We assemble and pack small valves in our own plants, and our own fitters repair the machines. We want a six-axis collaborative arm with a two-finger gripper to work beside our people, 2,000 a year.

1. Payload 5 kg, held in the gripper. Reach 850 mm from the base's axis.
2. Every joint moves at 150°/s or faster. Base and hand each turn at least 300° either way from centre.
3. The hand takes parts up to 75 mm wide, flat-sided or round, without a change of fingers. It grips with at least 180 N and closes from fully open within 1 s.
4. It returns to a taught point within 0.2 mm.
5. Parts are pressed into fixtures: the force must be measured at the hand, up to 150 N along the tool.
6. After a power cut or emergency stop the arm must not fall and the part must not drop.
7. There is no fence. The arm must notice contact with a person and stop (ISO 10218-1, ISO/TS 15066).
8. Dust and splashed water: IP54 for arm and gripper.
9. At most 22 kg complete, without cabinet.
10. Our plinths give the foot a circle of 165 mm, with four M8 threads on a 132 mm circle and two 8 mm dowels on the same circle, midway between threads. Our other tools fit ISO 9409-1-50-4-M6.
11. Our cabinets supply 48 V DC, 200 W on average and 600 W for a second, with an RS-485 bus.
12. A failed joint must be changed in the plant with hand tools, from a small stock of spares.
13. Cost aim: €9,000 a machine, without cabinet.

The designer's answer:

**What the stretched arm asks**

I start from the worst pose: arm stretched, tool nearly level, 5 kg between the pads. I set the upper arm at 425 mm and the forearm at 392 mm. With the fingers nearly closed, the middle of the pads lies 274 mm out along the last axis, which itself stands 95 mm from wrist 1, so the lever about wrist 1 is √(95² + 274²) = 290 mm. About the shoulder it is 1,107 mm. The payload asks 49 N × 1.107 m = 54 Nm there; arm and hand add about 66 Nm by my mass budget, so 120 Nm in all. Wrist 1 sees 14.2 Nm from the payload and about 17 Nm in total.

These lengths also settle the reach. With the fingers closed, pointing down and touching the table, the wrist stands 204 mm above the shoulder, and the arm gets √(817² − 204²) + 95 = 886 mm out.

**Two joint modules, three of each**

Motors in the base with belts along the arm would lighten the links, but every belt would have to pass the joints before it, and one failed belt would open the whole arm. I put a complete drive in each joint.

One joint size throughout would be the smallest stock of spares. But gear and motor parts weigh 2.15 kg in the large size and 0.53 kg in the small one. Three more large sets would add 4.9 kg and bring the machine to 24.5 kg, over the limit. So there are two sizes: large for base, shoulder and elbow, small for the wrist.

For the gear, a planetary unit with 3 arcminutes of backlash could wander 0.7 mm at 850 mm. I buy hollow strain wave gears of 101:1, with crossed roller output bearings. The large motor gives 1.7 Nm × 101 × 0.72 = 123 Nm continuously against the 120 Nm needed, and the joint 150 Nm at peak. The small motor could give 22 Nm, but its gear bears only 14 Nm on average and 28 Nm at peak. The next gear size would cure that, at the price of a heavier wrist which the shoulder has no torque left to carry. So the wrist modules must take that gear and the large ones a stronger motor, with loads and brakes worked out afresh. At 180°/s the motors run at 3,030 rpm.

Each housing holds the joint on one axis and a port for the next joint or tube square to it, so it is joint and link in one. That makes 6,000 housings of each size a year. Milled from solid they would spend the cost aim on chips, so they are die cast in A380, with walls of 3.4 and 2.5 mm, about 1° of draft, and stock where it matters: 0.5 mm on faces and at least 0.3 mm in bores. Caps are moulded in PC-ABS. Their seat is slanted, so that the drive board can be reached from the side, and a lip covers the gasket.

The cost aim also rules out a torque sensor in every joint. The boards sense contact from motor current, and one bought six-axis sensor of 300 N and 30 Nm measures pressing at the hand.

The upper arm is a 6061 tube, 86 mm across with a 3 mm wall. Flanges are welded on and then machined. At the end seats, where 2.5 mm of wall remains, 120 Nm gives 120,000 / 13,300 = 9 MPa, against the roughly 105 MPa at which 6061 yields beside a weld, so stiffness and not strength sets the size. A cast A356 bend leads to the 75 mm forearm tube, which is bonded over 20 mm laps and pinned. Base plate and tool flange are turned and milled, to the plinth's pattern and the ISO face.

Supply and bus run through the hollow joints as one twisted bundle, 2.8 mm thick in the large joints and 2 mm in the small, inside tubes of 13 and 7 mm bore. With travel held to 360° each way in software, the wires only twist, and slip rings can stay out. Only a short cable at the hand runs outside; both its ends turn with the tool.

**Stopping without power**

A spring brake released by a coil would need a magnet that beats the full clamping force, 180 N in the large joint. Instead, a star wheel is clamped between friction linings on the motor shaft and spins with it. When power goes, a small spring lifts a pin into the star's path, and the linings slip until the joint stops. The solenoid only has to hold down a 1.3 N spring, for about 1 W. With the spring a tenth weak and friction at 0.35, the large brake holds 2 × 162 N × 0.35 × 14.26 mm × 101 = 163 Nm, above the 120 Nm load. The small one holds at least 29 Nm against 17 Nm.

The price is free travel. With two arms on the large star, its joint could move 1.8° before the pin catches, so the star has three, for 1.2°. An arm caught at full speed has to stop the whole star. The third arm raises the star's inertia from 5.2 to 7.1 kg mm², and so the stress from about 1,000 MPa to 1,000 × √(7.1 / 5.2) = 1,170 MPa, of the 1,400 that the spring steel bears. A fourth would bring it over 1,300.

**A hand that keeps its grip**

Jaws on a screw would clamp flat parts, but wouldn't wrap round ones. Each finger is therefore a five-bar linkage. A spring and a stop keep the tip parallel until something touches low on the finger; then the tip curls round it.

One motor drives both cranks through a 12:90 spur stage and a worm between two bronze sectors of 65 teeth per turn, 487.5:1 in all. The worm's lead angle is 5°, so it locks itself as long as friction stays above about 0.08, and the part stays held without power. At 80°/s the crank's 46° take 0.6 s, with the motor at 6,500 rpm.

At 3.7 A the cranks share 0.033 × 3.7 × 487.5 × 0.4 = 23.8 Nm. Over the 57 mm finger lever that is 209 N at the pads when nearly closed. On parts wider than about 63 mm the lever shortens and the force would pass the 235 N for which I size the fingers, so the controller lowers the current there.

The cranks are 7075, since about 190 MPa acts beside their pivots; the other links are 6061. All are milled from bar, since castings would still need their slots and bores cut. The two casing halves, with their many bosses and hollows, are die cast. Each fingertip is a plate with a moulded silicone pad, held by two screws, since pads wear first.

**Building and mending it**

Each joint is built on the bench. The stator is bonded in, then shaft, gear and output flange go in from one side, and brake, encoders and board from the other. The arm grows from the base outward. At each joint the screws already stand in the port; the output flange passes over their heads by keyholes, turns 10° or 14°, and is tightened. A split slide ring and a rubber seal close the gap. The upper tube has plain screwed flanges.

To change a joint, the fitter opens it at both ends: caps, seals, slide rings and alignment screws come off, the wires are unplugged, and the rings of screws are undone. The wires pass through narrow tubes, so plug housings go on after threading and must come off again for a repair. The stator is bonded, so a burnt motor costs a whole module.

**Against the brief**

The larger wrist gears, the stronger large motors, a finer catch for the brakes, and the gripper's brake, boots and sealant are not in the model yet, and all of them hold up its release.

- Payload: missed for lasting work with the tool level, where wrists 1 and 2 pass their gears' 14 Nm mean. 5 kg is for short moves; 3.8 kg can be held there continuously. The shoulder keeps only 3 Nm in hand, less than my mass budget and the assumed gear efficiency may be out, so its lasting torque isn't shown until the stronger motor is in.
- Reach: met, 886 mm at table height for the 850 mm asked.
- Speed and turning: met by the drives, 180°/s and 360° either way against 150°/s and 300°, but near people the speed cap given below may hold joints under 150°/s. Whether the plants can work with that is still to be asked. The elbow is free for only about 160° each way.
- Hand: opening met, 85 mm for parts of 75 mm; whether the fingers hold round ones of that width firmly is to be tested. Closing takes 0.6 s at full speed; whether the gentle closing given below stays within 1 s is to be tested. Grip works out at 209 N, but rests on an assumed efficiency of 0.4: to be tested.
- Return to a point: to be tested. One motor encoder count is 0.011 mm at 850 mm.
- Force measurement: met, 300 N range for 150 N of pressing and 58 N of gripper and part. Whether the pads hold a part against 150 N without slipping is to be tested.
- Power cut: missed. The brakes can hold the load, but with 1.2° free at shoulder and elbow and 0.9° at wrist 1, the pads of a stretched arm can sink 0.021 × (1,107 + 682) + 0.016 × 290 = 42 mm before the pins catch, and further while the linings slip. With two arms on the large star it would be 60 mm. Each board shorts its motor's windings when power fails, to slow the fall. As the star can't bear more arms, a finer catch has to be worked out; the drop left and the shock on the gears and on the star are to be worked out and tested. The worm's locking under vibration is to be tested too; since grease can bring friction below 0.08, the gripper motor needs a small spring brake. The 2 mm between motor and board leave no room for it, so its place has to be worked out.
- Contact safety: to be tested and assessed. With the shoulder alone at 180°/s the stretched arm's pads move at 3.14 × 1.107 = 3.5 m/s, and faster when other joints join in, so the controller caps speed by measured contact forces wherever people can reach, at a cost in cycle time. The hand closes gently, grips hard only once it stops at the part's width, and opens again if it stops anywhere else.
- IP54: missed by the gripper, whose casing is open at the cranks. Sealant must close the casing's seams. Rubber boots must close the openings at the cranks; whether the boots find room beside the cranks' stop pins, and how much they drag on the fingers, is to be tried. The arm is sealed for it, and both are to be tested.
- Mass: 19.6 kg as drawn. Whether the larger wrist modules, stronger motors, finer catches, gripper brake and boots stay within the 2.4 kg left is to be checked.
- Foot and tool face: met, 149 mm within the 165 mm circle, bolt and dowel holes on 132 mm, and the ISO pattern.
- Supply: the RS-485 bus is wired to every drive board; the power is to be tested. The shoulder at peak torque and full speed would draw 150 × 3.14 / 0.72 = 654 W, and the heat of its windings on top, where 600 W are allowed, so the controller doesn't allow both at once.
- Repair: met in layout, with two module types; the time is to be tested.
- Cost: not costed. Made pieces, bought units and assembly have to be priced against the €9,000 before release.

design.py (build123d, millimetres) builds the pieces and their assembly, and ends with product, the parts list, where each made piece names the folder of its shop programs. Its other words: bodies: what moves as one, the first standing still; joins: how the copies of a body hold; joints: a tree, each at 0 in the pose drawn; stops: copies that meet at the end of a range; loops: pins that close a linkage; couples: gears, screws, belts and cables; followers: pushed along until they touch; springs: their two ends; order: each copy with the way it comes from, and how far; show: about six seconds of the product at work; stands: false if it is held, hung or bolted down; mounted: what a wall, door or bench holds; yearly: how many are made in a year; spec: the ratings, loads, sizes and flows of such a product; drives: what moves each axis; tools: tool points with their payload; harnesses: wires and cables with their ends, holds and runs, cut to length; tolerances: datums, sizes and fits that matter, by piece. Part 1 of 4:

FILE: design.py
"""Six-axis collaborative arm, 850 mm reach and 5 kg payload, with a wrist force sensor and a two-finger adaptive gripper."""

from collections import defaultdict
from functools import cache
from math import acos, atan, atan2, cos, degrees, dist, hypot, pi, radians, sin, sqrt, tan

from build123d import *


# ---------------------------------------------------------------- skeleton
SHOULDER_HEIGHT, UPPER_ARM, FOREARM, TOOL_REACH = 89.2, 425, 392.25, 82.3
POSE = {"base": 0, "shoulder": 11, "elbow": -81, "wrist 1": 10, "wrist 2": -24, "wrist 3": -4}
TRAVEL, SPEED, RATIO, GEAR_EFFICIENCY = 360, 180, 101, 0.72

# ---------------------------------------------------------------- fits and standard parts
PLAY, LEAD_IN, STOCK = 0.02, 0.4, 0.5  # slip or bonded fit, on the radius; chamfer; stock on castings and weldments
PITCH = {2: 0.4, 2.5: 0.45, 3: 0.5, 4: 0.7, 5: 0.8, 6: 1, 8: 1.25}
CLEAR = {2: 2.4, 2.5: 2.9, 3: 3.4, 4: 4.5, 5: 5.5, 6: 6.6, 8: 8.5}
HEAD = {2: 3.8, 2.5: 4.5, 3: 5.5, 4: 7, 5: 8.5, 6: 10}
COUNTERBORE = {2.5: 5, 3: 6, 4: 8, 5: 9, 6: 11}
DOWEL_OVERSIZE, PIN_GRIP, THIN_PIN_GRIP, BUSH_GRIP, BEARING_GRIP = 0.012, 0.02, 0.01, 0.05, 0.008  # on the diameter
BEARING_FLOAT = 0.3  # a shaft's second bearing finds its own depth in its seat before the bond cures
BEARINGS = {"6805": (25, 37, 7), "6803": (17, 26, 5), "705": (5, 14, 5)}

# ---------------------------------------------------------------- what both joint sizes share; heights are above the housing's deck
STAR_Z, STAR_T, LINING_T, WASHER_T, SHIM_T, TAIL_FLAT = 4.5, 1.5, 0.5, 0.8, 0.5, 0.7
LININGS_Z, WASHERS_Z = (STAR_Z - LINING_T, STAR_Z + STAR_T), (STAR_Z - LINING_T - WASHER_T, STAR_Z + STAR_T + LINING_T)
WAVE_SPRING_T, WAVE_SPRING_FREE = 1.5, 3.5
WAVE_SPRING_Z, CLIP_Z = WASHERS_Z[0] - WAVE_SPRING_T, WASHERS_Z[1] + WASHER_T
PIN_D, PIN_LENGTH, PIN_HEAD_D, PIN_HEAD_T, PIN_STROKE = 4, 16, 9, 3, 3
PIN_HEAD_Z = 0.5  # released, the head stays clear of the deck, so that the armature always reaches its seat
PIN_TOP = PIN_HEAD_Z + PIN_HEAD_T
PIN_SPRING_D, PIN_SPRING_WIRE, PIN_SPRING_COILS, PIN_SPRING_FITTED, PIN_SPRING_FREE = 3.6, 0.3, 14, 8, 16  # 1.3 N released, 0.8 N engaged
COIL_OHMS, COIL_AMPS = 96, 0.106  # the board holds this current at any temperature: 2.2 N on the armature, and 1.4 W at 90 degrees
SOLENOID_D, SOLENOID_LENGTH, SOLENOID_NOSE, SOLENOID_PITCH, PLUNGER_D, ARMATURE = 11, 16, 6, 0.5, 3, (4, 12)
HUB_Z, HUB_WALL, SHAFT_TOP, DISC_Z, DISC_T, DISC_D = 8.8, 4, 12.8, 13, 0.6, 36
SET_SCREW_D, SET_SCREW_LENGTH, HUB_SCREW_Z, RING_SCREW_Z, RING_SCREW_ANGLE = 2, 4, (HUB_Z + DISC_Z) / 2, 3, 155
PLATE_Z, PLATE_T, BOARD_Z, BOARD_T = 17, 2.5, 28, 1.6
BOARD_HOLE_D, PLATE_HOLE_D, POST_NOTCH_W = 3.2, 3.6, 8  # the plate centres itself on the wire tube before it is tightened
PLUNGER_TIP = PIN_TOP - PLATE_Z - PLATE_T
READER_ANGLE, READER_FROM, READER_TO, READER_W, READER_SCREWS = 240, 11, 22, 14, [(19.5, -4.5), (19.5, 4.5)]
OPTICAL_T, MAGNETIC_T, MAGNET_D, MAGNET_T, MAGNET_HUB, MAGNET_GAP = 2.8, 1.5, 29, 1.5, 4.8, 0.5
GROMMET_D, GROMMET_RIM, GROMMET_LIP, TUBE_COLLAR_W, TUBE_COLLAR_T, EDGE_BUSH_T, EDGE_BUSH_LENGTH = 8, 1.5, 1.2, 4, 1, 0.6, 5
HEADER_PEGS_AT, HEADER_PEG_PITCH, HEADER_PEG_D = (16, 7), 7.5, 1.7  # Nano-Fit header on the small drive board
WINDOW_FROM, WINDOW_LENGTH, WINDOW_W = 24, 14, 14  # way for the encoder leads through plate and board
TIE_Y, TIE_INSET, TIE_POST = 6, 3, 8  # two posts under the plate, to which the wires are tied clear of the brake
STANDOFF_AF, STANDOFF_THREAD = 5.5, 6
GASKET_T, GASKET_SQUEEZE, GASKET_OVER, CAP_GAP = 3, 0.9, 0.6, 0.8
CAP_SPIGOT, CAP_PLAY = 2.2, 0.2  # the housing's rim stands inside the cap's lip, and takes knocks from the side
SLIDE_RING_T, SLIDE_RING_ARC, SEAL_STRETCH, SEAL_HEAD_W, SEAL_HEAD_H = 1, 359, 0.3, 3, 2.5
SEAL_LIP = [(0, -1.2), (0.6, -1.2), (1.2, -1.6), (2.1, -1.6), (0.7, 0), (1.3, 0.6), (SEAL_HEAD_W, -1.3)]  # inward from the skin, up from the housing's end
CAP_SWELL, CAP_LIP, CAP_LIP_H, CAP_FLOOR, CAP_WELL_D = 0.6, 1.8, 4.8, 1.8, 6.4
CAP_RIB_W, CAP_RIB_H, LONG_RIB, SHORT_RIB = 1.4, 0.7, (6, 6), (15, 5)  # a rib: how far off the middle, and over how many of the rows
CAP_ROWS = [(0, 0), (0.03, 0.15), (0.06, 0.3), (0.09, 0.45), (0.13, 0.6), (0.2, 0.74), (0.35, 0.86), (0.65, 0.96), (1, 1)]  # part of the edge's width, part of the height
PORT_STEP, RIB_W, LEAD_HOLE_D, ALIGN_D, ALIGN_DEPTH, ALIGN_THREAD = 0.3, 7, 8, 3, 2.7, 4.2


def bearing_seats(number):
    """Ground journal, bore for the bonded outer ring, and width."""
    bore, outside, width = BEARINGS[number]
    return bore + BEARING_GRIP, outside + 2 * PLAY, width


class JointSize:
    """Sizes of a joint module. Z is its axis, from the output to the cap."""

    def __init__(s, **sizes):
        vars(s).update(sizes)
        s.face = -s.out
        s.end = s.face + s.rim + s.gap
        s.spline_z = s.face + s.web
        s.front_z = s.spline_z + s.spline_pilot
        s.gear_top = s.spline_z + s.gear_length
        s.outer_ring_z = s.spline_z + s.spline_t + 1
        s.journal_d, s.seat_d, s.bearing_w = bearing_seats(s.bearing)
        s.roof = s.deck + 1 - s.bearing_w
        s.stack_z = s.gear_top + 5 + s.end_turns
        s.lead_z = s.stack_z + s.stack + s.end_turns / 2
        s.plate_top = s.deck + PLATE_Z + PLATE_T
        s.magnet_z = s.plate_top + MAGNETIC_T + MAGNET_GAP
        s.board_z = s.deck + BOARD_Z
        s.board_top = s.board_z + BOARD_T
        s.groove_z = s.deck + CLIP_Z - 0.1
        s.shoulder_z = s.deck + WAVE_SPRING_Z - SHIM_T
        s.flat = s.tail_d / 2 - TAIL_FLAT
        s.ring_seat_d = s.tube_d - 1
        s.tube_foot = s.face - s.pilot - TUBE_COLLAR_T
        s.spigot_top = s.seat + CAP_SPIGOT / cos(radians(s.slant))
        s.key_z = s.front_z + s.cam_length / 2
        s.front_seat = s.front_z - s.bearing_w - BEARING_FLOAT
        s.front_seal_z = s.front_seat - 0.2 - s.front_seal_w
        s.rated = min(int(s.motor_torque * RATIO * GEAR_EFFICIENCY), s.gear_torque)


LARGE = JointSize(
    name="Large", r=58, out=65.3, port=70.5, wall=3.4, draft=1.1, blend=9, rim=3.5, gap=4,
    seat=35.5, slant=23.5, crown=65, crown_slant=5, cap_edge=13, cap_wall=2.2, cap_ribs=[LONG_RIB],
    screw=4, screws=12, screw_r=50, screw_length=12, twist=10, pilot_r=45, pilot=5, web=8, align_length=16,
    gear=25, gear_r=55, gear_length=34, gear_screw_r=51, gear_screw_length=30, hat_t=3, race_r=43.5, bulkhead=6.5,
    spline_r=42.5, spline_bore_r=33, spline_t=10, spline_pilot=2, spline_screw_r=38.5, spline_screw_length=25,
    bearing="6805", cam_d=28, cam_length=18, key=4, key_length=12, land_d=32, lip_seal_d=42, tail_d=22, groove_d=21, clip_t=1.2, shaft_bore=18,
    stator_r=42.5, rotor_r=30, stack=16, end_turns=5, tube_d=16, tube_bore=13,
    deck=15, post_r=48.5, posts={45: 14, 135: 8, 225: 8, 315: 14}, plate_posts=(75, 207, 285), pin_r=47, pin_angle=105, board_r=52.5, board_flat=40, plate_flat=49,
    motor_torque=1.7, motor_amps=11.5, motor_ohms=0.2, gear_torque=140, peak=150, front_seal_d=28, front_seal_w=4, bundle_d=2.8,
    brake_force=180, shim_d=30, washer_d=34, star_arms=3, star_root_w=11, star_tip_w=3, star_fillet=8,
    grams=dict(outer=560, inner=390, flex=150, spline=165, cam=175, stator=440, rotor=270))
SMALL = JointSize(
    name="Small", r=37.5, out=47.5, port=47.15, wall=2.5, draft=1.3, blend=7, rim=2.5, gap=4.5,
    seat=27.5, slant=18.3, crown=56, crown_slant=0, cap_edge=9, cap_wall=1.8, cap_ribs=[LONG_RIB, SHORT_RIB],
    screw=3, screws=8, screw_r=31, screw_length=8, twist=14, pilot_r=27, pilot=4, web=5, align_length=12,
    gear=14, gear_r=35, gear_length=23.5, gear_screw_r=32, gear_screw_length=22, hat_t=2, race_r=26, bulkhead=5.5,
    spline_r=25, spline_bore_r=18.5, spline_t=6, spline_pilot=1, spline_screw_r=22, spline_screw_length=16,
    bearing="6803", cam_d=19, cam_length=13, key=3, key_length=8, land_d=22, lip_seal_d=28, tail_d=14, groove_d=13.4, clip_t=1, shaft_bore=11,
    stator_r=25, rotor_r=14, stack=13, end_turns=3.5, tube_d=10, tube_bore=7,
    deck=12, post_r=30, posts={60: 8, 180: 8, 300: 8}, plate_posts=(90, 210, 327), pin_r=28.5, pin_angle=120, board_r=34, board_flat=23, plate_flat=30,
    motor_torque=0.3, motor_amps=2.2, motor_ohms=1.8, gear_torque=14, peak=28, front_seal_d=20, front_seal_w=3, bundle_d=2,
    brake_force=50, shim_d=20, washer_d=22, star_arms=4, star_root_w=5.5, star_tip_w=2.5, star_fillet=3,
    grams=dict(outer=165, inner=100, flex=40, spline=35, cam=40, stator=115, rotor=32))
SEAL_PLATE_STEP, SEAL_PLATE_T, LIP_SEAL_W, LIP_SEAL_GRIP = 1.5, 2, 4, 0.12
# The stack of 0.2 tolerance each way moves a wave spring's force by a tenth. With the dry linings' friction of 0.35 to 0.45, a large brake then slips at 163 to 257 Nm and
# a small one at 29 to 46 Nm: more than the stretched, loaded arm asks (120 and 17 Nm), less than the gears bear for a moment (369 and 70 Nm).

# ---------------------------------------------------------------- base and arm tubes
BASE_R, BASE_RIM, BASE_CONE, BASE_FLOOR = 74.5, 10, 19, 5  # the floor's two screws end short of the mounting face
BASE_TOP = SHOULDER_HEIGHT - LARGE.out
BASE_BOLT_R, BASE_NOTCH_W, BASE_NOTCH_R, BASE_DOWEL_D, BASE_DOWEL_DEPTH = 66, 21, 7.5, 8, 8  # four M8 on a 132 circle
INLET_X, INLET_Z, INLET_W, INLET_THREAD, INLET_REACH = 60, 10.5, 23, 12, 16  # the notch is open to the table, for socket spanner and plug
EARTH_AT, LUG_T, CLIP_AT, CLIP_T = (24, -18), 1, (26, 7), 1.2
UPPER_R, UPPER_WALL, TUBE_FLANGE_T, TUBE_BLEND, TUBE_NECK, TUBE_SPIGOT, TUBE_SEAT = 43, 3, 4.5, 3, 8, 6, 0.5
UPPER_LENGTH = UPPER_ARM - 2 * (LARGE.port + TUBE_FLANGE_T + TUBE_NECK)
STRAPS, STRAP_W, STRAP_T = (54, 204), 22, 2.5
FORE_R, FORE_WALL, FORE_LAP, FORE_PIN_D, FORE_PIN_AT, FORE_PIN_LENGTH = 37.5, 3, 20, 3, 6, 6
FORE_SEAT_R = FORE_R - FORE_WALL + TUBE_SEAT
BEND_FACE, BEND_COLLAR, BEND_END, BEND_END_R, BEND_WALL, BEND_BORE_R, ADAPTER_BORE_R = 56, 6, 62, 38.5, 4.5, 30.5, 21
FORE_LENGTH = FOREARM - SMALL.port - SMALL.rim - SMALL.gap - BEND_END

# ---------------------------------------------------------------- tool flange (ISO 9409-1-50-4-M6), sensor and coupling
TOOL_LENGTH = TOOL_REACH - SMALL.out
ISO_BOLT_R, ISO_SPIGOT_R, ISO_SPIGOT, ISO_RECESS_R, ISO_RECESS, ISO_PIN_D, ISO_THREAD = 25, 31.5, 6.5, 15.75, 6.2, 6, 8
SPIGOT_GROOVE, SPIGOT_GROOVE_R = (-2.8, -1.8), ISO_SPIGOT_R - 0.4
TOOL_FLOOR, SOCKET_Z, SOCKET_FLAT, SOCKET_THREAD, SOCKET_PITCH = -13, -22, 36, 8, 0.5
SOCKET_FLAT_W, SOCKET_REACH, SOCKET_BARREL, PLUG_H, PLUG_TAIL = 16, 7, 7, 13.5, 18
TOOL_BOARD_R, TOOL_BOARD_SCREWS, TOOL_SPACER = 25.5, [(0, -21), (0, 21)], 2
TOOL_TIE_AT, TOOL_TIE_ANGLE, TOOL_TIE_W = (1, -2), -50, 6.4  # two holes in the tool board, for the tie that holds the bus
SENSOR_H, SENSOR_GRIP, SENSOR_WELL, COUPLING_H, COUPLING_GRIP = 37.5, 5.5, 12, 11, 4.5
SENSOR_FOOT, SENSOR_HUB, SENSOR_HUB_R, SENSOR_STEP, SENSOR_SCREW_Z, SENSOR_SCREW_SEAT, SENSOR_SCREW_LENGTH = 3, 14, 32, 1.5, 9.5, 35, 8
COUPLING_TURN, COUPLING_PIN_ANGLE = 18, 153  # of the ISO 9409-1-50-4-M6 pattern between sensor and coupling
PIN_SLOT_LENGTH, PIN_SLOT_DEPTH = 7, 6.5
INDEX_AT, INDEX_D, INDEX_LENGTH, INDEX_OUT = (29, 0), 4, 30, 4  # the gripper fits its coupling one way only
CABLE_D, CABLE_ANGLE, CABLE_Z, SLEEVE_D, SLEEVE_GRIP = 4, -28, 5.5, 6, 0.15
GUARD_WIRE, GUARD_TURNS, GUARD_SEAT = 0.8, 75, 8  # the close-wound spring round the cable, where this leaves the coupling
GUARD_LENGTH = GUARD_TURNS * GUARD_WIRE
CONTACT_AT, CONTACT_SIZE, CONTACT_PITCH, COUPLING_FLOOR, COUPLING_ROOM_R, COUPLING_BORE_R = (-10.5, 0), (6, 14, 7), 2.54, 2, 18, 6
CONTACT_PEG_D, CONTACT_PEG_Y, CONTACT_PEG_LENGTH = 2, 5, 2

# ---------------------------------------------------------------- gripper; points are (x, z) of the right finger, open
DRUM_R, DRUM_TOP, DRUM_EDGE, DRUM_SPIGOT_R, DRUM_SPIGOT, DRUM_ROOM_R, DRUM_ROOF = 37.5, 36, 6, 35.5, 3, 34, 32.5
SLAB_HALF, SLAB_TOP, SLAB_EDGE, SLAB_DRAFT, CASING_WALL = 11.5, 83.3, 4.5, 2, 2.5
SLAB = [(32, 26, 0), (37.4, 35, 10), (37.4, 44, 10), (44, 56, 10), (20, SLAB_TOP, 9)]  # x, z, corner radius
CASING_SCREW, GRIPPER_BOLT, GRIPPER_BOLT_SEAT, LIGHT_Z, LIGHT_D = (31.5, 38.5), (18, 24), 27, 8.5, 3  # the bolts stand clear of the open fingers, for a straight key
CRANK_SLOT, CRANK_STOP_Z, OPEN_STOP, PIVOT_BOSS_R, PIVOT_BOSS_Y = (47, 69), 49.2, -1, 7.5, 13.5  # both cranks meet the sills of their slots just past full opening
INNER_PIVOT, CRANK_PIVOT, KNEE = (12.7, 61.3), (30.6, 54.9), (61.6, 50.8)
PHALANX, OPEN_ANGLE, CLOSING, CURL = 57, 49.5, 46, 28
GRASP = 34
TIP_PIVOT = (INNER_PIVOT[0] + PHALANX * cos(radians(OPEN_ANGLE)), INNER_PIVOT[1] + PHALANX * sin(radians(OPEN_ANGLE)))
HEEL = (TIP_PIVOT[0] + CRANK_PIVOT[0] - INNER_PIVOT[0], TIP_PIVOT[1] + CRANK_PIVOT[1] - INNER_PIVOT[1])
LINK, LINK_ANGLE = dist(KNEE, HEEL), degrees(atan2(HEEL[1] - KNEE[1], HEEL[0] - KNEE[0]))
BAR_W, EYE_R, LINK_T, CRANK_T, DISTAL_T, SIDE_PLAY = 12, 5.5, 24.6, 10, 13, 0.15
PIVOT_D, PIVOT_LENGTH, STUB_LENGTH, CRANK_PIN_LENGTH, BUSH_D, BUSH_LENGTH, BUSH_FLANGE_D, BUSH_FLANGE_T = 5, 26, 10, 18, 6, 4, 10, 0.5
BUSH_BORE = PIVOT_D + 3 * PLAY + BUSH_GRIP  # pressed in, a bush closes to 0.04 of play on its pin
STOP_D, STOP_ALONG, STOP_LENGTH, KNEE_SLOT, HEEL_SLOT = 4, 10, 20, 18, 9.5
PHALANX_SIDE = [(-8, 19.5), (9, 19.5), (13, 17.2), (34, 17.2), (40, LINK_T / 2), (PHALANX + 8, LINK_T / 2)]  # along, half width
PHALANX_WEB, PHALANX_HOLES, PHALANX_HOLE_D = (30.5, 46), (18, 27), 2.5
OPENING, TIP_TOP, TIP_LENGTH, TIP_W, TIP_T, PAD_T, TIP_CORNER = 85, 149, 38, 22, 4.5, 2, 4
BLADE_X, BLADE_T, BLADE_TOP, TIP_SCREWS, TIP_DOWEL_D = OPENING / 2 + PAD_T + TIP_T, 6.5, 142, (118, 134), 2
DOVETAIL_Y, DOVETAIL_W, DOVETAIL_DEPTH, DOVETAIL_ANGLE, DOVETAIL_END = 6.5, 6, 1.5, 60, 33  # two grooves in the fingertip key its pad
PALM_L, PALM_W, PALM_T, PALM_NECK, PALM_HOLLOW = 30, 20, 6.3, (25, 2.2), (18, 2.3)
PALM_RELIEF_W, PALM_RELIEF_DEPTH = 12, 0.5  # the pad bridges the casing's parting ridge and stands on both slopes of the roof
PALM_Z = SLAB_TOP - PALM_RELIEF_W / 2 * tan(radians(SLAB_DRAFT))
WORM_MODULE, SECTOR_TEETH, SECTOR_COUNT, SECTOR_T, SECTOR_DOWEL_R, SECTOR_DOWEL_D = 0.8, 65, 13, 6, 10, 3
SECTOR_PLAY = 0.12  # to each cheek of the crank; feeler strips centre the sector while its pins are pressed in
WORM_R, WORM_LEAD, WORM_TURNS = CRANK_PIVOT[0] - WORM_MODULE * SECTOR_TEETH / 2, pi * WORM_MODULE, 6
WORM_ANGLE = degrees(atan(WORM_MODULE / 2 / WORM_R))
SECTOR_PITCH_R, THROAT_R = CRANK_PIVOT[0] - WORM_R, WORM_R - WORM_MODULE
SECTOR_R = SECTOR_PITCH_R + 2 * WORM_MODULE
SECTOR_FIRST = 180 + 2 * 360 / SECTOR_TEETH
SECTOR_MIDDLE = SECTOR_FIRST - (SECTOR_COUNT - 1) * 180 / SECTOR_TEETH
DOWEL_ANGLE = SECTOR_MIDDLE - 90 / SECTOR_TEETH  # a quarter tooth off, so that the sector, turned over, meshes on the worm's other side
SPUR_MODULE, PINION_TEETH, WHEEL_TEETH, SPUR_SHIFT, SPUR_Z, SPUR_W, BACKLASH = 0.3, 12, 90, 0.35, 27.8, 3, 0.06
MOTOR_X, MOTOR_D, MOTOR_LENGTH, MOTOR_SHAFT_D, MOTOR_SCREW_R = -SPUR_MODULE * (PINION_TEETH + WHEEL_TEETH) / 2, 35, 16, 3, 11
PINION_SEAT_D, PINION_FLAT, WHEEL_GRIP, SPUR_BACKLASH = 2, 0.8, 0.014, 0.03
GRIP_KT, GRIP_OHMS, GRIP_AMPS, GRIP_PEAK_AMPS, GRIP_EFFICIENCY, GRIP_FORCE = 0.033, 1.45, 1.4, 3.7, 0.4, 235  # Nm an ampere; ohms between two leads; the most newtons at the pads
GRIP_RATIO = SECTOR_TEETH * WHEEL_TEETH / PINION_TEETH
MOUNT_Z, MOUNT_T, MOUNT_POSTS, WHEEL_SEAT_D = 21.5, 6, [(5, 21), (5, -21), (-5, 21), (-5, -21)], 6.4
MOUNT_THREAD, MOUNT_BORE_D, MOTOR_PILOT_D, BOARD_POSTS = 7, 11, 8, [(0, 28), (0, -28), (26.5, 10)]
MOUNT_DOWELS, MOUNT_DOWEL_D, MOUNT_DOWEL_LENGTH, BOARD_POST = [(5.5, 27.5), (-5.5, -27.5)], 3, 10, 18
CUP_Z, CUP_R, CUP_NECK_R, CUP_SHOULDER, CUP_SEAT_W, CUP_SEAT_DEPTH = 71.5, 8.3, 5, SLAB_TOP - CASING_WALL + 0.3, 6, 8.6
WORM_SHIM_D, WORM_SHIM_T = 16, 0.3  # DIN 988, chosen for each gripper to leave the worm's bearings under 0.05 of end play
SPRING_WIRE, SPRING_R, SPRING_PITCH, SPRING_TURNS, SPRING_LEGS, SPRING_PRELOAD, SPRING_SLOT = 0.7, 3.35, 0.75, 5, (9, 15), 85, 5
SPRING_SEAT = SPRING_R + SPRING_WIRE / 2
CASING_GRIP, CASING_THREAD, PALM_GRIP, TIP_GRIP, FORK_CORNER = 6, 7, 2.3, 2.5, 2.2
GRIPPER_BOARD_Z, GRIPPER_BOARD_R, BOLT_RELIEF_R = MOUNT_Z - BOARD_POST - BOARD_T, 32.5, 7
PLUG_PEG_X, PLUG_PEG_Y, PLUG_PEG_D = 9, -9.3, 3  # the motor header's peg in the gripper board


# ================================================================ features that recur
DOWN = (Align.CENTER, Align.CENTER, Align.MAX)
UP = (Align.CENTER, Align.CENTER, Align.MIN)


def polar(radius, angle, centre=(0, 0)):
    return centre[0] + radius * cos(radians(angle)), centre[1] + radius * sin(radians(angle))


def bolt_circle(radius, count, half_step=False):
    return [polar(radius, (k + half_step / 2) * 360 / count) for k in range(count)]


def at_height(points, z):
    return [(x, y, z) for x, y in points]


def slanted(z, angle):
    """A plane through the axis at z that rises toward +X."""
    return Plane(Pos(0, 0, z) * Rot(0, -angle, 0))


def half_section(*corners):
    """The section of a turned shape from corners (radius, z) or (radius, z, chamfer)."""
    points = []
    for before, here, after in zip(corners[-1:] + corners[:-1], corners, corners[1:] + corners[:1]):
        corner = Vector(here[:2])
        points += [corner + (Vector(p[:2]) - corner).normalized() * here[2] for p in (before, after)] if len(here) > 2 else [corner]
    return Plane.XZ * Face(Wire.make_polygon(points))


def rounded_outline(*corners):
    """A flat outline from corners (x, y, radius)."""
    with BuildSketch() as outline:
        Polygon(*[c[:2] for c in corners], align=None)
        for x, y, radius in corners:
            if radius:
                fillet(outline.vertices().sort_by_distance((x, y, 0))[0], radius)
    return outline.sketch


def hole(d, depth):
    Cylinder(d / 2, depth, align=DOWN, mode=Mode.SUBTRACT)


def tapped(d, depth):
    """A blind thread, with two pitches of core hole under it."""
    hole(d, depth)
    hole(d - PITCH[d], depth + 2 * PITCH[d])


def ring(bore, outside, z0, z1):
    with BuildPart() as part:
        with BuildSketch(Plane.XY.offset(z0)):
            Circle(outside / 2)
            Circle(bore / 2, mode=Mode.SUBTRACT)
        extrude(amount=z1 - z0)
    return part.part


def gear_outline(module, teeth, shift):
    """Involute teeth of 20 degrees."""
    pitch_r, pressure = module * teeth / 2, radians(20)
    base, root, tip = pitch_r * cos(pressure), pitch_r + module * (shift - 1.25), pitch_r + module * (shift + 1)
    thickness = module * (pi / 2 + 2 * shift * tan(pressure)) - SPUR_BACKLASH
    radii = [max(base, root) + (tip - max(base, root)) * k / 2 for k in range(3)]
    halves = [degrees(thickness / 2 / pitch_r + tan(pressure) - pressure - tan(acos(base / r)) + acos(base / r)) for r in radii]
    gap = 180 / teeth
    with BuildSketch() as outline:
        with BuildLine():
            for middle in [-2 * gap * k for k in range(teeth)]:
                for side in (1, -1):
                    foot = [polar(root, middle + side * gap), polar(root, middle + side * halves[0])]
                    flank = [polar(r, middle + side * half) for r, half in zip(radii, halves)]
                    Polyline(*foot, *flank[:base > root])
                    ThreePointArc(*flank)
                RadiusArc(polar(tip, middle + halves[2]), polar(tip, middle - halves[2]), tip)
        make_face()
    return outline.sketch


# ================================================================ joint modules: made pieces
def port_plane(s, offset=0.0):
    """The port's face, with X toward the alignment screw."""
    return Plane((s.port + offset, 0, 0), x_dir=(0, 0, -1), z_dir=(1, 0, 0))


def port_screws(s):
    return bolt_circle(s.screw_r, s.screws, half_step=True)


def port_thread(s):
    return s.screw_length - s.rim + 1.5


def gear_thread(s):
    return s.outer_ring_z + s.gear_screw_length - s.gear_top + 1.2


def post_points(s):
    """The posts that carry board and cap."""
    return [polar(s.post_r, angle) for angle in s.posts]


def plate_points(s):
    """The encoder plate stands on posts of its own."""
    return [polar(s.post_r, angle) for angle in s.plate_posts]


def pin_point(s):
    return polar(s.pin_r, s.pin_angle)


def housing_bores(s):
    """Radius and upper end of each step, from the output: gear, seal plate, stator, end turns, bearing, shaft passage."""
    return [(s.gear_r, s.gear_top), (s.stator_r + SEAL_PLATE_STEP, s.gear_top + SEAL_PLATE_T), (s.stator_r, s.stack_z + s.stack),
            (s.stator_r - 1, s.roof), (s.seat_d / 2, s.deck + 1), (s.seat_d / 2 - 1.5, s.deck + 2.5)]


def barrel_room(s):
    """The drafted inside of the barrel, above the bulkhead."""
    floor, top = s.gear_top + s.bulkhead, s.r + 20
    radius = lambda z: s.r - s.wall + (z - s.r) * tan(radians(s.draft))
    return half_section((0, floor), (radius(floor), floor), (radius(top), top), (0, top)).rotate(Axis.Z, 200)


@cache
def housing_skin(s):
    with BuildPart() as skin:
        Cylinder(s.r, 4 * s.r, rotation=(0, 0, 180))
        with BuildSketch(Plane.YZ.rotated((90, 0, 0))):
            Circle(s.r - PORT_STEP)
        extrude(amount=s.port + STOCK)
        fillet([e for e in skin.edges() if e.geom_type not in (GeomType.LINE, GeomType.CIRCLE)], s.blend)
        split(bisect_by=slanted(s.seat, s.slant), keep=Keep.BOTTOM)
        Cylinder(s.r - CAP_PLAY, 2 * s.r, rotation=(0, 0, 180), align=UP)
        split(bisect_by=slanted(s.spigot_top, s.slant), keep=Keep.BOTTOM)
        split(bisect_by=Plane.XY.offset(s.end - STOCK), keep=Keep.TOP)
    return skin.part


@cache
def cap_side_room(s):
    """The hollow under the cap, round the motor sleeve with its bearing boss and ribs"""
    floor = s.gear_top + s.bulkhead
    with BuildPart() as room:
        revolve(barrel_room(s), Axis.Z)
        sleeve_r, boss_r = s.stator_r + 2.6, s.seat_d / 2 + 3
        foot_r = sleeve_r + (s.deck - floor) * tan(radians(s.draft))
        revolve(half_section((0, floor - 1), (foot_r, floor - 1), (sleeve_r, s.deck - 1, 1), (boss_r + 1, s.deck - 1), (boss_r, s.deck + 2.5), (0, s.deck + 2.5)).rotate(Axis.Z, 200),
                Axis.Z, mode=Mode.SUBTRACT)
        for angle in [*s.posts, *s.plate_posts, s.pin_angle]:
            with BuildSketch(Plane.XY.offset(s.deck + STOCK).rotated((0, 0, angle))):
                with Locations((s.stator_r + 7, 0)):
                    SlotOverall(20, RIB_W)
            extrude(amount=floor - s.deck - 1, taper=-s.draft, mode=Mode.SUBTRACT)
    return room.part


@cache
def gear_side_room(s):
    """The stepped hollow for gear and motor as cast, with stock and draft"""
    corners, z0 = [], s.end - STOCK
    for radius, z in housing_bores(s):
        z1 = z if z > s.deck + 1 else z - STOCK
        corners += [(radius - 0.3, z0), (radius - 0.3 - (z1 - z0) * tan(radians(s.draft)), z1)]
        z0 = z1
    with BuildPart() as room:
        revolve(half_section((0, s.end - STOCK), *corners, (0, z0)), Axis.Z)
    return room.part


@cache
def port_room(s):
    """The hollow of the port between its screw ribs, open to the barrel above the bulkhead"""
    floor, depth = s.gear_top + s.bulkhead, s.port - 0.3 * s.r
    with BuildPart() as room:
        with BuildSketch(port_plane(s, STOCK)):
            Circle(s.r - PORT_STEP - s.wall)
        extrude(amount=-depth, taper=s.draft + 0.5)
        for x, y in port_screws(s):
            with BuildSketch(port_plane(s, STOCK)):
                with Locations(Rot(0, 0, degrees(atan2(y, x))) * Pos(s.pilot_r + 9.4, 0)):
                    RectangleRounded(20, s.screw + 3.6, 2.5)
            extrude(amount=-depth, taper=-s.draft, mode=Mode.SUBTRACT)
        with BuildSketch(port_plane(s, STOCK)):
            with Locations((s.r - PORT_STEP, 0)):
                RectangleRounded(2 * ALIGN_THREAD, RIB_W, 0.7)
        extrude(amount=-depth, taper=-s.draft - 0.5, mode=Mode.SUBTRACT)
        revolve(half_section((0, -2 * s.r), (s.r, -2 * s.r), (s.r, floor - 3), (s.r - 7, floor + 3), (0, floor + 3)).rotate(Axis.Z, 200), Axis.Z, mode=Mode.SUBTRACT)
        revolve(barrel_room(s), Axis.Z, mode=Mode.SUBTRACT)
    return room.solids().sort_by(SortBy.VOLUME)[-1]


def housing(s):
    with BuildPart() as part:
        add(housing_skin(s))
        for room in (cap_side_room(s), gear_side_room(s), port_room(s)):
            add(room, mode=Mode.SUBTRACT)
        steps, z0 = [], s.end
        for radius, z in housing_bores(s):
            steps += [(radius, z0, 0.3), (radius, z)]
            z0 = z
        revolve(half_section((0, s.end - 1), (s.port, s.end - 1), (s.port, s.end), *steps, (0, z0)).rotate(Axis.Z, 200), Axis.Z, mode=Mode.SUBTRACT)
        split(bisect_by=port_plane(s), keep=Keep.BOTTOM)
        with Locations(port_plane(s)):
            hole(2 * s.pilot_r, s.pilot + 0.5)
            with Locations(*port_screws(s)):
                tapped(s.screw, port_thread(s))
        with Locations(Plane((0, 0, s.gear_top), x_dir=(1, 0, 0), z_dir=(0, 0, -1))):
            with Locations(*bolt_circle(s.gear_screw_r, s.screws)):
                tapped(s.screw, gear_thread(s))
        with Locations(*at_height(post_points(s) + plate_points(s), s.deck)):
            Cylinder(RIB_W / 2 + 0.5, 1, align=UP, mode=Mode.SUBTRACT)
            tapped(3, STANDOFF_THREAD + 1)
        with Locations((*pin_point(s), s.deck)):
            Cylinder(PIN_HEAD_D / 2 + 0.5, 1, align=UP, mode=Mode.SUBTRACT)
            hole(PIN_D, PIN_LENGTH + 1)
            hole(PIN_D - 0.2, PIN_LENGTH + PIN_SPRING_FITTED)
        with Locations(Plane((s.stator_r + 4, 0, s.lead_z), z_dir=(1, 0, 0))):
            hole(LEAD_HOLE_D, 7)
        with Locations((s.port - ALIGN_DEPTH, 0, -s.r)):
            Cylinder(ALIGN_D / 2, ALIGN_THREAD + 1, align=UP, mode=Mode.SUBTRACT)
    return part.part


def cap_rim(s):
    return s.seat + CAP_GAP / cos(radians(s.slant))


def cap_sections(s, wall=0.0):
    """Height, slant and radius of each section from the cap's rim to its crown."""
    return [(cap_rim(s) + (s.crown - wall - cap_rim(s)) * rise, degrees(atan(tan(radians(s.slant)) * (1 - rise) + tan(radians(s.crown_slant)) * rise)),
             s.r + CAP_SWELL - wall - inset * (s.cap_edge - wall / 2)) for inset, rise in CAP_ROWS]


def cap_dome(s, wall=0.0):
    """The cap's body; with a wall, the room inside."""
    with BuildPart() as dome:
        for z, angle, radius in cap_sections(s, wall):
            with BuildSketch(slanted(z, angle)):
                Ellipse(radius / cos(radians(max(angle, 0.5))), radius)
        loft()
    return dome.part


def cap_rib(s, y, rows):
    """The outline of a pair of the fine ribs that run up the cap's tall side."""
    skin = [(x := -sqrt(radius ** 2 - y ** 2), z + x * tan(radians(angle))) for z, angle, radius in cap_sections(s)[:rows]]
    skin[0] = skin[0][0], skin[0][1] + CAP_LIP_H / 2
    return Plane.XZ * Face(Wire.make_polygon([*[(x - CAP_RIB_H, z) for x, z in skin[:-1]], *[(x + CAP_RIB_H, z) for x, z in reversed(skin)]]))


def cap_seats(s):
    """Where the cap rests on its posts."""
    return [(*polar(s.post_r, angle), s.board_top + length) for angle, length in s.posts.items()]


@cache
def cap_outside(s):
    with BuildPart() as part:
        add(cap_dome(s))
        for rise, lip in ((0, CAP_LIP), (CAP_LIP_H, CAP_LIP - 0.1)):
            with BuildSketch(slanted(cap_rim(s) + rise, s.slant)):
                Ellipse((s.r + lip) / cos(radians(s.slant)), s.r + lip)
        loft()
        for y, rows in s.cap_ribs:
            for side in (-1, 1):
                extrude(Pos(0, side * y) * cap_rib(s, y, rows), CAP_RIB_W / 2, both=True)
        with Locations(*[(x, y, z + CAP_FLOOR) for x, y, z in cap_seats(s)]):
            Cone(CAP_WELL_D / 2, CAP_WELL_D / 2 + 0.5, 15, align=UP, mode=Mode.SUBTRACT)
            hole(CLEAR[3], CAP_FLOOR)
    return part.part


@cache
def cap_inside(s):
    with BuildPart() as part:
        add(cap_dome(s, s.cap_wall))
        for height, draft in ((CAP_GAP, 0), (CAP_SPIGOT + GASKET_T - GASKET_SQUEEZE, 0.08)):  # rebate for spigot and gasket
            radius = s.r - draft
            with BuildSketch(slanted(s.seat + height / cos(radians(s.slant)), s.slant)):
                Ellipse(radius / cos(radians(s.slant)), radius)
        loft()
        for angle, length in s.posts.items():
            with BuildSketch(Plane.XY.offset(s.board_top + length).rotated((0, 0, angle))):
                with Locations((s.post_r + 6, 0)):
                    SlotCenterToCenter(12, CAP_WELL_D + 2.8)
            extrude(amount=16, taper=-2, mode=Mode.SUBTRACT)
    return part.part


def cap(s):
    with BuildPart() as part:
        add(cap_outside(s))
        add(cap_inside(s), mode=Mode.SUBTRACT)
    return part.part


def gasket(s):
    with BuildPart() as part:
        with BuildSketch():
            for radius, mode in ((s.r - CAP_PLAY, Mode.ADD), (s.r - s.wall - GASKET_OVER, Mode.SUBTRACT)):
                Ellipse(radius / cos(radians(s.slant)), radius, mode=mode)
        extrude(amount=GASKET_T)
    return part.part


def keyhole_d(s):
    return 2 * s.screw + 1.5


def keyholes(s):
    """Slotted tracks: the preset screws of the next port pass the wide ends and lock with a twist."""
    with BuildSketch(Plane.XY.offset(s.face)) as tracks:
        for k in range(s.screws):
            angle = (k + 0.5) * 360 / s.screws
            SlotArc(Edge.make_circle(s.screw_r, start_angle=angle, end_angle=angle + s.twist), CLEAR[s.screw])
            with Locations(polar(s.screw_r, angle + s.twist)):
                Circle(keyhole_d(s) / 2)
    return tracks.sketch


def notch_end(s):
    return s.r - PORT_STEP - s.align_length


def alignment_notch(s):
    with BuildSketch(Plane.XY.offset(s.face - 0.5)) as notch:
        SlotCenterPoint((notch_end(s) + 3, 0), (notch_end(s), 0), ALIGN_D + 0.1)
    return notch.sketch


def flange_rim(s):
    """Pilot, rim and hub of a flange that locks onto a port."""
    return [(s.pilot_r - 2 * PLAY, s.face - s.pilot, LEAD_IN), (s.pilot_r - 2 * PLAY, s.face), (s.r, s.face, 0.3), (s.r, s.face + s.rim, 0.3), (s.pilot_r - 0.5, s.face + s.rim)]


def spline_screw_seat(s):
    return s.face - s.pilot + s.screw + 0.5


def output_flange(s):
    seat = s.front_seat
    with BuildPart() as part:
        revolve(half_section((s.tube_d / 2, s.face - s.pilot, LEAD_IN), *flange_rim(s), (s.pilot_r - 0.5, s.spline_z, LEAD_IN), (s.spline_bore_r - PLAY, s.spline_z),
                             (s.spline_bore_r - PLAY, s.front_z, 0.3), (s.seat_d / 2, s.front_z, LEAD_IN), (s.seat_d / 2, seat), (s.seat_d / 2 - 1.5, seat),
                             (s.seat_d / 2 - 1.5, seat - 0.2), (s.front_seal_d / 2, seat - 0.2, LEAD_IN), (s.front_seal_d / 2, s.front_seal_z), (s.tube_d / 2, s.front_seal_z)), Axis.Z)
        extrude(keyholes(s), s.rim, mode=Mode.SUBTRACT)
        extrude(alignment_notch(s), -s.pilot, mode=Mode.SUBTRACT)
        with Locations(*at_height(bolt_circle(s.spline_screw_r, s.screws, half_step=True), spline_screw_seat(s))):
            hole(COUNTERBORE[s.screw], s.pilot)
            Cylinder(CLEAR[s.screw] / 2, 2 * s.web, align=UP, mode=Mode.SUBTRACT)
    return part.part


def wire_tube(s):
    """Turns with the output, keeps the wires off the motor shaft and carries the output encoder's ring on a shoulder"""
    collar, top, r, seat = s.face - s.pilot, s.magnet_z + MAGNET_HUB, s.tube_d / 2, s.ring_seat_d / 2 - PLAY
    with BuildPart() as part:
        revolve(half_section((s.tube_bore / 2, s.tube_foot, 0.3), (r + TUBE_COLLAR_W, s.tube_foot, 0.3), (r + TUBE_COLLAR_W, collar), (r - PLAY, collar), (r - PLAY, s.magnet_z),
                             (seat, s.magnet_z), (seat, top, 0.3), (s.tube_bore / 2, top, 0.3)), Axis.Z)
    return part.part


def key_depth(s):
    return 0.6 * s.key


def rotor_shaft(s):
    """Hollow motor shaft: seal nose, front journal, cam seat, seal land, rotor seat, rear journal, and a tail with a flat for brake washers and hub"""
    nose, foot, top, clip = s.front_seal_z + 0.4, s.front_z - s.bearing_w, s.deck + SHAFT_TOP, s.groove_z
    journal, cam, land, tail, shoulder = s.journal_d / 2, s.cam_d / 2 - PLAY, s.land_d / 2, s.tail_d / 2 - PLAY, s.shoulder_z
    with BuildPart() as part:
        revolve(half_section((s.shaft_bore / 2, nose), (s.tail_d / 2, nose, LEAD_IN), (s.tail_d / 2, foot),
                             (journal, foot, LEAD_IN), (journal, s.front_z), (cam, s.front_z, 0.3), (cam, s.front_z + s.cam_length),
                             (land, s.front_z + s.cam_length, 0.8), (land, s.stack_z, 0.3), (cam, s.stack_z), (cam, s.roof, 0.3), (journal, s.roof),
                             (journal, shoulder, 0.3), (tail, shoulder), (tail, clip), (s.groove_d / 2, clip), (s.groove_d / 2, clip + s.clip_t + 0.1),
                             (tail, clip + s.clip_t + 0.1), (tail, top, LEAD_IN), (s.shaft_bore / 2, top)).rotate(Axis.Z, 180), Axis.Z)
        with BuildSketch(Plane((s.cam_d / 2 - key_depth(s), 0, s.key_z), x_dir=(0, 0, 1), z_dir=(1, 0, 0))):
            SlotOverall(s.key_length, s.key)
        extrude(amount=s.key, mode=Mode.SUBTRACT)
        with Locations((s.flat, 0, s.deck + WAVE_SPRING_Z)):
            Box(s.tail_d, s.tail_d, SHAFT_TOP, align=(Align.MIN, Align.CENTER, Align.MIN), mode=Mode.SUBTRACT)
    return part.part


def seal_plate(s):
    """Carries the lip seal that keeps the gear's grease out of the motor"""
    z, r, bore = s.gear_top, s.stator_r + SEAL_PLATE_STEP - PLAY, s.lip_seal_d / 2
    with BuildPart() as part:
        revolve(half_section((bore, z), (r, z), (r, z + SEAL_PLATE_T, LEAD_IN), (bore + 3, z + SEAL_PLATE_T), (bore + 3, z + LIP_SEAL_W, 0.3), (bore, z + LIP_SEAL_W, LEAD_IN)), Axis.Z)
    return part.part


def brake_star(s):
    """Slips between its linings once the pin catches an arm. The arms are few and tapered: one stops the star itself from full speed at about 1170 MPa, of 1400"""
    tip, hub = s.pin_r - PIN_D / 2 - 0.3, s.washer_d / 2
    with BuildPart() as part:
        with BuildSketch() as star:
            Circle(hub)
            with PolarLocations(0, s.star_arms, 180 / s.star_arms):
                Polygon((hub - 1, -s.star_root_w / 2), (tip, -s.star_tip_w / 2), (tip, s.star_tip_w / 2), (hub - 1, s.star_root_w / 2), align=None)
            fillet([v for v in star.vertices() if hypot(v.X, v.Y) < hub + 1 and abs(v.Y) > 1], s.star_fillet)
            Circle(s.tail_d / 2 + 0.1, mode=Mode.SUBTRACT)
        extrude(amount=STAR_T)
    return part.part


def brake_washer(s):
    """Carries the friction lining on each side of the star, keyed by the shaft's flat"""
    with BuildPart() as part:
        with BuildSketch():
            Circle(s.washer_d / 2)
            Circle(s.tail_d / 2 + 0.1, mode=Mode.SUBTRACT)
            with Locations((s.flat + 0.1, 0)):
                Rectangle(2 * TAIL_FLAT, s.tail_d / 2, align=(Align.MIN, Align.CENTER))
        extrude(amount=WASHER_T)
    return part.part


def make_brake_pin():
    """Guided by the housing alone: the plunger only pushes on its head, whose edge is square so that the star can't knock it back"""
    with BuildPart() as part:
        revolve(half_section((0, -PIN_LENGTH), (PIN_D / 2 - PLAY, -PIN_LENGTH, 0.3), (PIN_D / 2 - PLAY, PIN_HEAD_Z),
                             (PIN_HEAD_D / 2, PIN_HEAD_Z), (PIN_HEAD_D / 2, PIN_TOP), (0, PIN_TOP)), Axis.Z)
    return part.part


def make_brake_spring():
    return ring(PIN_SPRING_D - 2 * PIN_SPRING_WIRE, PIN_SPRING_D, 0, PIN_SPRING_FITTED)


def encoder_hub(s):
    """Its lip lies on the shaft's end, which sets the code disc's gap, and a set screw bears on the flat"""
    r, z, end, lip = s.tail_d / 2, s.deck + DISC_Z, s.deck + SHAFT_TOP, s.shaft_bore / 2
    with BuildPart() as part:
        revolve(half_section((r, s.deck + HUB_Z, 0.3), (r + HUB_WALL, s.deck + HUB_Z), (r + HUB_WALL, z), (r + 1.5 - PLAY, z), (r + 1.5 - PLAY, z + DISC_T),
                             (lip, z + DISC_T), (lip, end), (r, end)).rotate(Axis.Z, 180), Axis.Z)
        with Locations(Plane((r + HUB_WALL, 0, s.deck + HUB_SCREW_Z), z_dir=(1, 0, 0))):
            hole(SET_SCREW_D, HUB_WALL + 1)
    return part.part


def tube_bush(s):
    """Steadies the wire tube in the encoder plate; its collar lies captive under the encoder ring"""
    bore, r = s.tube_d / 2 + 2 * PLAY, s.tube_d / 2 + 1 + 2 * PLAY
    with BuildPart() as part:
        revolve(half_section((bore, 0, 0.3), (r, 0, 0.3), (r, PLATE_T), (r + 1, PLATE_T), (r + 1, PLATE_T + MAGNETIC_T), (bore, PLATE_T + MAGNETIC_T)), Axis.Z)
    return part.part


def deck_outline(s, flat, centre_d, posts, post_hole):
    """Shared by encoder plate and board: a disc on the posts, with a flat for the wires at the port and a window for the encoder leads."""
    with BuildSketch() as outline:
        Circle(s.board_r)
        with Locations((flat + s.r, 0)):
            Rectangle(2 * s.r, 2 * s.r, mode=Mode.SUBTRACT)
        with Locations(Rot(0, 0, READER_ANGLE) * Pos(WINDOW_FROM + WINDOW_LENGTH / 2, 0)):
            RectangleRounded(WINDOW_LENGTH, WINDOW_W, 2, mode=Mode.SUBTRACT)
        Circle(centre_d / 2, mode=Mode.SUBTRACT)
        with Locations(*posts):
            Circle(post_hole / 2, mode=Mode.SUBTRACT)
    return outline.sketch


def reader_screws():
    return [tuple(Vector(p).rotate(Axis.Z, READER_ANGLE))[:2] for p in READER_SCREWS]


def tie_points(s):
    return [(s.plate_flat - TIE_INSET, y) for y in (-TIE_Y, TIE_Y)]


def encoder_plate(s):
    with BuildPart() as part:
        extrude(deck_outline(s, s.plate_flat, s.tube_d + 2, plate_points(s), PLATE_HOLE_D), PLATE_T)
        with BuildSketch():
            for angle in s.posts:
                SlotCenterPoint(polar(s.post_r + 5, angle), polar(s.post_r, angle), POST_NOTCH_W)
            with Locations(pin_point(s)):
                Circle(SOLENOID_NOSE / 2)
            with Locations(*reader_screws()):
                Circle(CLEAR[2] / 2)
            with Locations(*tie_points(s)):
                Circle(1.5)
        extrude(amount=PLATE_T, mode=Mode.SUBTRACT)
    return part.part


def drive_board(s):
    with BuildPart() as part:
        extrude(deck_outline(s, s.board_flat, GROMMET_D, post_points(s), BOARD_HOLE_D), BOARD_T)
        with BuildSketch():
            SlotCenterPoint(polar(s.pin_r + 5, s.pin_angle), pin_point(s), SOLENOID_D + 2)
        extrude(amount=BOARD_T, mode=Mode.SUBTRACT)
        if s is SMALL:
            with Locations((*HEADER_PEGS_AT, BOARD_T)), GridLocations(0, HEADER_PEG_PITCH, 1, 2):
                hole(HEADER_PEG_D, BOARD_T)
    return part.part


def slide_ring_r(s):
    return s.screw_r + s.screw + 0.5


def slide_ring(s):
    """A slit band that is opened and laid round the screw heads in the joint's gap: the seal slides onto it, and sits round."""
    r, height = slide_ring_r(s), s.gap - SEAL_HEAD_H
    with BuildPart() as part:
        revolve(half_section((r, 0), (r + SLIDE_RING_T, 0), (r + SLIDE_RING_T, height), (r, height)), Axis.Z, SLIDE_RING_ARC)
    return part.part


def flat_seal(s):
    """A rubber band, stretched over the slide ring. As on a V-ring, a thin lip hinges back against the housing's turned end, where it runs in PTFE grease:
    it presses with 15 N on a large joint and 9 N on a small one, and even dry would drag with only 0.4 and 0.2 Nm. Its section is"""
    bore, outside, ledge = slide_ring_r(s) + SLIDE_RING_T - SEAL_STRETCH, s.r - SEAL_STRETCH, s.gap - SEAL_HEAD_H
    lip = [(outside - inward, s.gap + up) for inward, up in SEAL_LIP]
    with BuildPart() as part:
        revolve(half_section((bore, 0), (outside, 0), *lip, (outside - SEAL_HEAD_W, ledge), (bore, ledge)), Axis.Z)
    return part.part


def make_large_housing(): return housing(LARGE)
def make_small_housing(): return housing(SMALL)
def make_large_cap(): return cap(LARGE)
def make_small_cap(): return cap(SMALL)
def make_large_cap_gasket(): return gasket(LARGE)
def make_small_cap_gasket(): return gasket(SMALL)
def make_large_output_flange(): return output_flange(LARGE)
def make_small_output_flange(): return output_flange(SMALL)
def make_large_wire_tube(): return wire_tube(LARGE)
def make_small_wire_tube(): return wire_tube(SMALL)
def make_large_rotor_shaft(): return rotor_shaft(LARGE)
def make_small_rotor_shaft(): return rotor_shaft(SMALL)
def make_large_seal_plate(): return seal_plate(LARGE)
def make_small_seal_plate(): return seal_plate(SMALL)
def make_large_brake_star(): return brake_star(LARGE)
def make_small_brake_star(): return brake_star(SMALL)
def make_large_brake_washer(): return brake_washer(LARGE)

def make_small_brake_washer(): return brake_washer(SMALL)
def make_large_encoder_hub(): return encoder_hub(LARGE)
def make_small_encoder_hub(): return encoder_hub(SMALL)
def make_large_tube_bush(): return tube_bush(LARGE)
def make_small_tube_bush(): return tube_bush(SMALL)
def make_large_encoder_plate(): return encoder_plate(LARGE)
def make_small_encoder_plate(): return encoder_plate(SMALL)
def make_large_drive_board(): return drive_board(LARGE)
def make_small_drive_board(): return drive_board(SMALL)
def make_large_slide_ring(): return slide_ring(LARGE)
def make_small_slide_ring(): return slide_ring(SMALL)
def make_large_flat_seal(): return flat_seal(LARGE)
def make_small_flat_seal(): return flat_seal(SMALL)


# ================================================================ joint modules: bought units
def circular_spline(s):
    with BuildPart() as part:
        add(ring(2 * s.spline_bore_r, 2 * s.spline_r, s.spline_z, s.spline_z + s.spline_t))
        with Locations(*at_height(bolt_circle(s.spline_screw_r, s.screws, half_step=True), s.spline_z + s.spline_t)):
            hole(CLEAR[s.screw], s.spline_t)
    return part.part


def roller_race(s, side):
    """The vee of a crossed roller bearing's ring: side -1 for the inner, 1 for the outer."""
    middle, r, depth = (s.outer_ring_z + s.gear_top - s.hat_t) / 2 + 1, s.race_r + side * 0.03, s.hat_t - 0.5
    return [(r, middle - depth), (r + side * depth, middle), (r, middle + depth)]


def output_bearing_inner(s):
    z0, z1, race = s.spline_z + s.spline_t, s.gear_top - s.hat_t - 0.5, roller_race(s, -1)
    with BuildPart() as part:
        revolve(half_section((s.spline_bore_r + 0.5, z0), (race[0][0], z0), *race, (race[0][0], z1), (s.spline_bore_r + 0.5, z1)), Axis.Z)
        with Locations(*at_height(bolt_circle(s.spline_screw_r, s.screws, half_step=True), z0)):
            Cylinder(s.screw / 2, 2 * s.screw, align=UP, mode=Mode.SUBTRACT)
    return part.part


def output_bearing_outer(s):
    z0, z1, race = s.outer_ring_z, s.gear_top - s.hat_t, roller_race(s, 1)
    with BuildPart() as part:
        revolve(half_section((s.gear_r - PLAY, z0), (race[0][0], z0), *race, (race[0][0], z1), (s.gear_r - PLAY, z1)), Axis.Z)
        with Locations(*at_height(bolt_circle(s.gear_screw_r, s.screws), z1)):
            hole(CLEAR[s.screw], z1 - z0)
    return part.part


def flexspline(s):
    r, top, brim = s.spline_bore_r - 0.05, s.gear_top, s.race_r + 2
    with BuildPart() as part:
        revolve(half_section((r - 0.6, s.front_z + 0.5), (r, s.front_z + 0.5), (r, top - 1.2), (brim, top - 1.2), (brim, top - s.hat_t), (s.gear_r - PLAY, top - s.hat_t),
                             (s.gear_r - PLAY, top, 0.5), (brim, top), (brim, top - 0.6), (r - 0.6, top - 0.6)), Axis.Z)
        with Locations(*at_height(bolt_circle(s.gear_screw_r, s.screws), top)):
            hole(CLEAR[s.screw], s.hat_t)
    return part.part


def wave_generator(s):
    r, bore, z0, z1 = s.spline_bore_r - 0.7, s.cam_d / 2, s.front_z + 0.5, s.front_z + s.cam_length
    with BuildPart() as part:
        revolve(half_section((bore, z0), (r, z0), (r, z0 + s.spline_t), (bore + 4, z0 + s.spline_t), (bore + 4, z1), (bore, z1, 0.5)).rotate(Axis.Z, 180), Axis.Z)
        with Locations((bore - key_depth(s) + s.key / 2, 0, z0)):
            Box(s.key + 0.2, s.key, s.cam_length, align=UP, mode=Mode.SUBTRACT)
    return part.part


def parallel_key(s):
    with BuildPart() as part:
        with BuildSketch(Plane((s.cam_d / 2 - key_depth(s), 0, s.key_z), x_dir=(0, 0, 1), z_dir=(1, 0, 0))):
            SlotOverall(s.key_length, s.key)
        extrude(amount=s.key)
    return part.part


def stator(s):
    with BuildPart() as part:
        add(ring(2 * s.rotor_r + 1, 2 * (s.stator_r - PLAY), s.stack_z, s.stack_z + s.stack))
        chamfer(part.edges().filter_by(GeomType.CIRCLE).group_by(SortBy.RADIUS)[-1], LEAD_IN)
        add(ring(2 * s.rotor_r + 3, 2 * s.stator_r - 4, s.stack_z - s.end_turns, s.stack_z + s.stack + s.end_turns))
    return part.part


def magnet_rotor(s):
    with BuildPart() as part:
        revolve(half_section((s.cam_d / 2, s.stack_z, 0.5), (s.rotor_r, s.stack_z), (s.rotor_r, s.stack_z + s.stack), (s.cam_d / 2, s.stack_z + s.stack)), Axis.Z)
    return part.part


def lip_seal(shaft_d, seat_d, width):
    """Its open side, which faces the grease, lies on z = 0."""
    lip, r = shaft_d / 2, seat_d / 2 + LIP_SEAL_GRIP
    with BuildPart() as part:
        revolve(half_section((lip, 1), (lip + 0.8, 0.5), (lip + 1.4, width - 1), (r - 1, width - 1), (r - 1, 0), (r, 0), (r, width), (lip + 0.6, width), (lip, 1.6)), Axis.Z)
    return part.part


def wire_grommet(s):
    """Sits in the drive board and grips the bus on the joint's axis, so that no twist reaches the plug."""
    bore, r, rim = s.bundle_d / 2, GROMMET_D / 2, GROMMET_D / 2 + GROMMET_RIM
    with BuildPart() as part:
        revolve(half_section((bore, -GROMMET_LIP, 0.5), (rim, -GROMMET_LIP, 0.6), (rim, 0), (r, 0), (r, BOARD_T), (rim, BOARD_T), (rim, BOARD_T + GROMMET_LIP, 0.6), (bore, BOARD_T + GROMMET_LIP, 0.5)), Axis.Z)
    return part.part


def edge_bush(s):
    """Lines the wire tube's mouth, where the wires turn off the axis."""
    r, t = (s.tube_bore + BUSH_GRIP) / 2, EDGE_BUSH_T
    with BuildPart() as part:
        revolve(half_section((r - t, -1), (r + 1.5, -1), (r + 1.5, 0), (r, 0), (r, EDGE_BUSH_LENGTH, 0.3), (r - t, EDGE_BUSH_LENGTH)), Axis.Z)
        fillet(part.edges().filter_by(GeomType.CIRCLE).group_by(Axis.Z)[0].sort_by(SortBy.RADIUS)[0], 1.2)
    return part.part


def encoder_ring(s):
    with BuildPart() as part:
        add(ring(s.ring_seat_d, MAGNET_D, 0, MAGNET_T))
        add(ring(s.ring_seat_d, s.ring_seat_d + 2 * HUB_WALL, 0, MAGNET_HUB))
        with Locations(Plane((s.ring_seat_d / 2 + HUB_WALL, 0, RING_SCREW_Z), z_dir=(1, 0, 0))):
            hole(SET_SCREW_D, HUB_WALL + 1)
    return part.part


def wave_spring(s):
    """Three nested turns with three waves, drawn as the room that they take when fitted"""
    return ring(s.tail_d + 0.2, s.shim_d, 0, WAVE_SPRING_T + 2 * PLAY)


def shim_ring(s): return ring(s.tail_d + 0.1, s.shim_d, 0, SHIM_T)
def brake_lining(s): return ring(s.tail_d + 0.2, s.washer_d, 0, LINING_T)
def code_disc(s): return ring(s.tail_d + 3, DISC_D, 0, DISC_T)


def snap_ring(s):
    with BuildPart() as part:
        add(ring(s.groove_d, s.tail_d + 5, 0, s.clip_t))
        with Locations((s.tail_d / 2, 0)):
            Box(8, 2, 4, mode=Mode.SUBTRACT)
    return part.part


def bearing_ring(number, outer):
    bore, outside, width = BEARINGS[number]
    split_r = (bore + 0.32 * (outside - bore)) / 2
    with BuildPart() as part:
        if outer:
            revolve(half_section((split_r + 0.2, 0), (outside / 2, 0, 0.3), (outside / 2, width, 0.3), (split_r + 0.2, width)), Axis.Z)
        else:
            revolve(half_section((bore / 2, 0, 0.3), (split_r, 0), (split_r, width), (bore / 2, width, 0.3)), Axis.Z)
    return part.part


def reader(thickness, hole_d):
    with BuildPart() as part:
        with BuildSketch():
            with Locations(((READER_FROM + READER_TO) / 2, 0)):
                RectangleRounded(READER_TO - READER_FROM, READER_W, 1)
            with Locations(*READER_SCREWS):
                Circle(hole_d / 2, mode=Mode.SUBTRACT)
        extrude(amount=thickness)
    return part.part


def make_optical_read_head(): return reader(OPTICAL_T, 2)
def make_magnetic_read_head(): return reader(MAGNETIC_T, CLEAR[2])
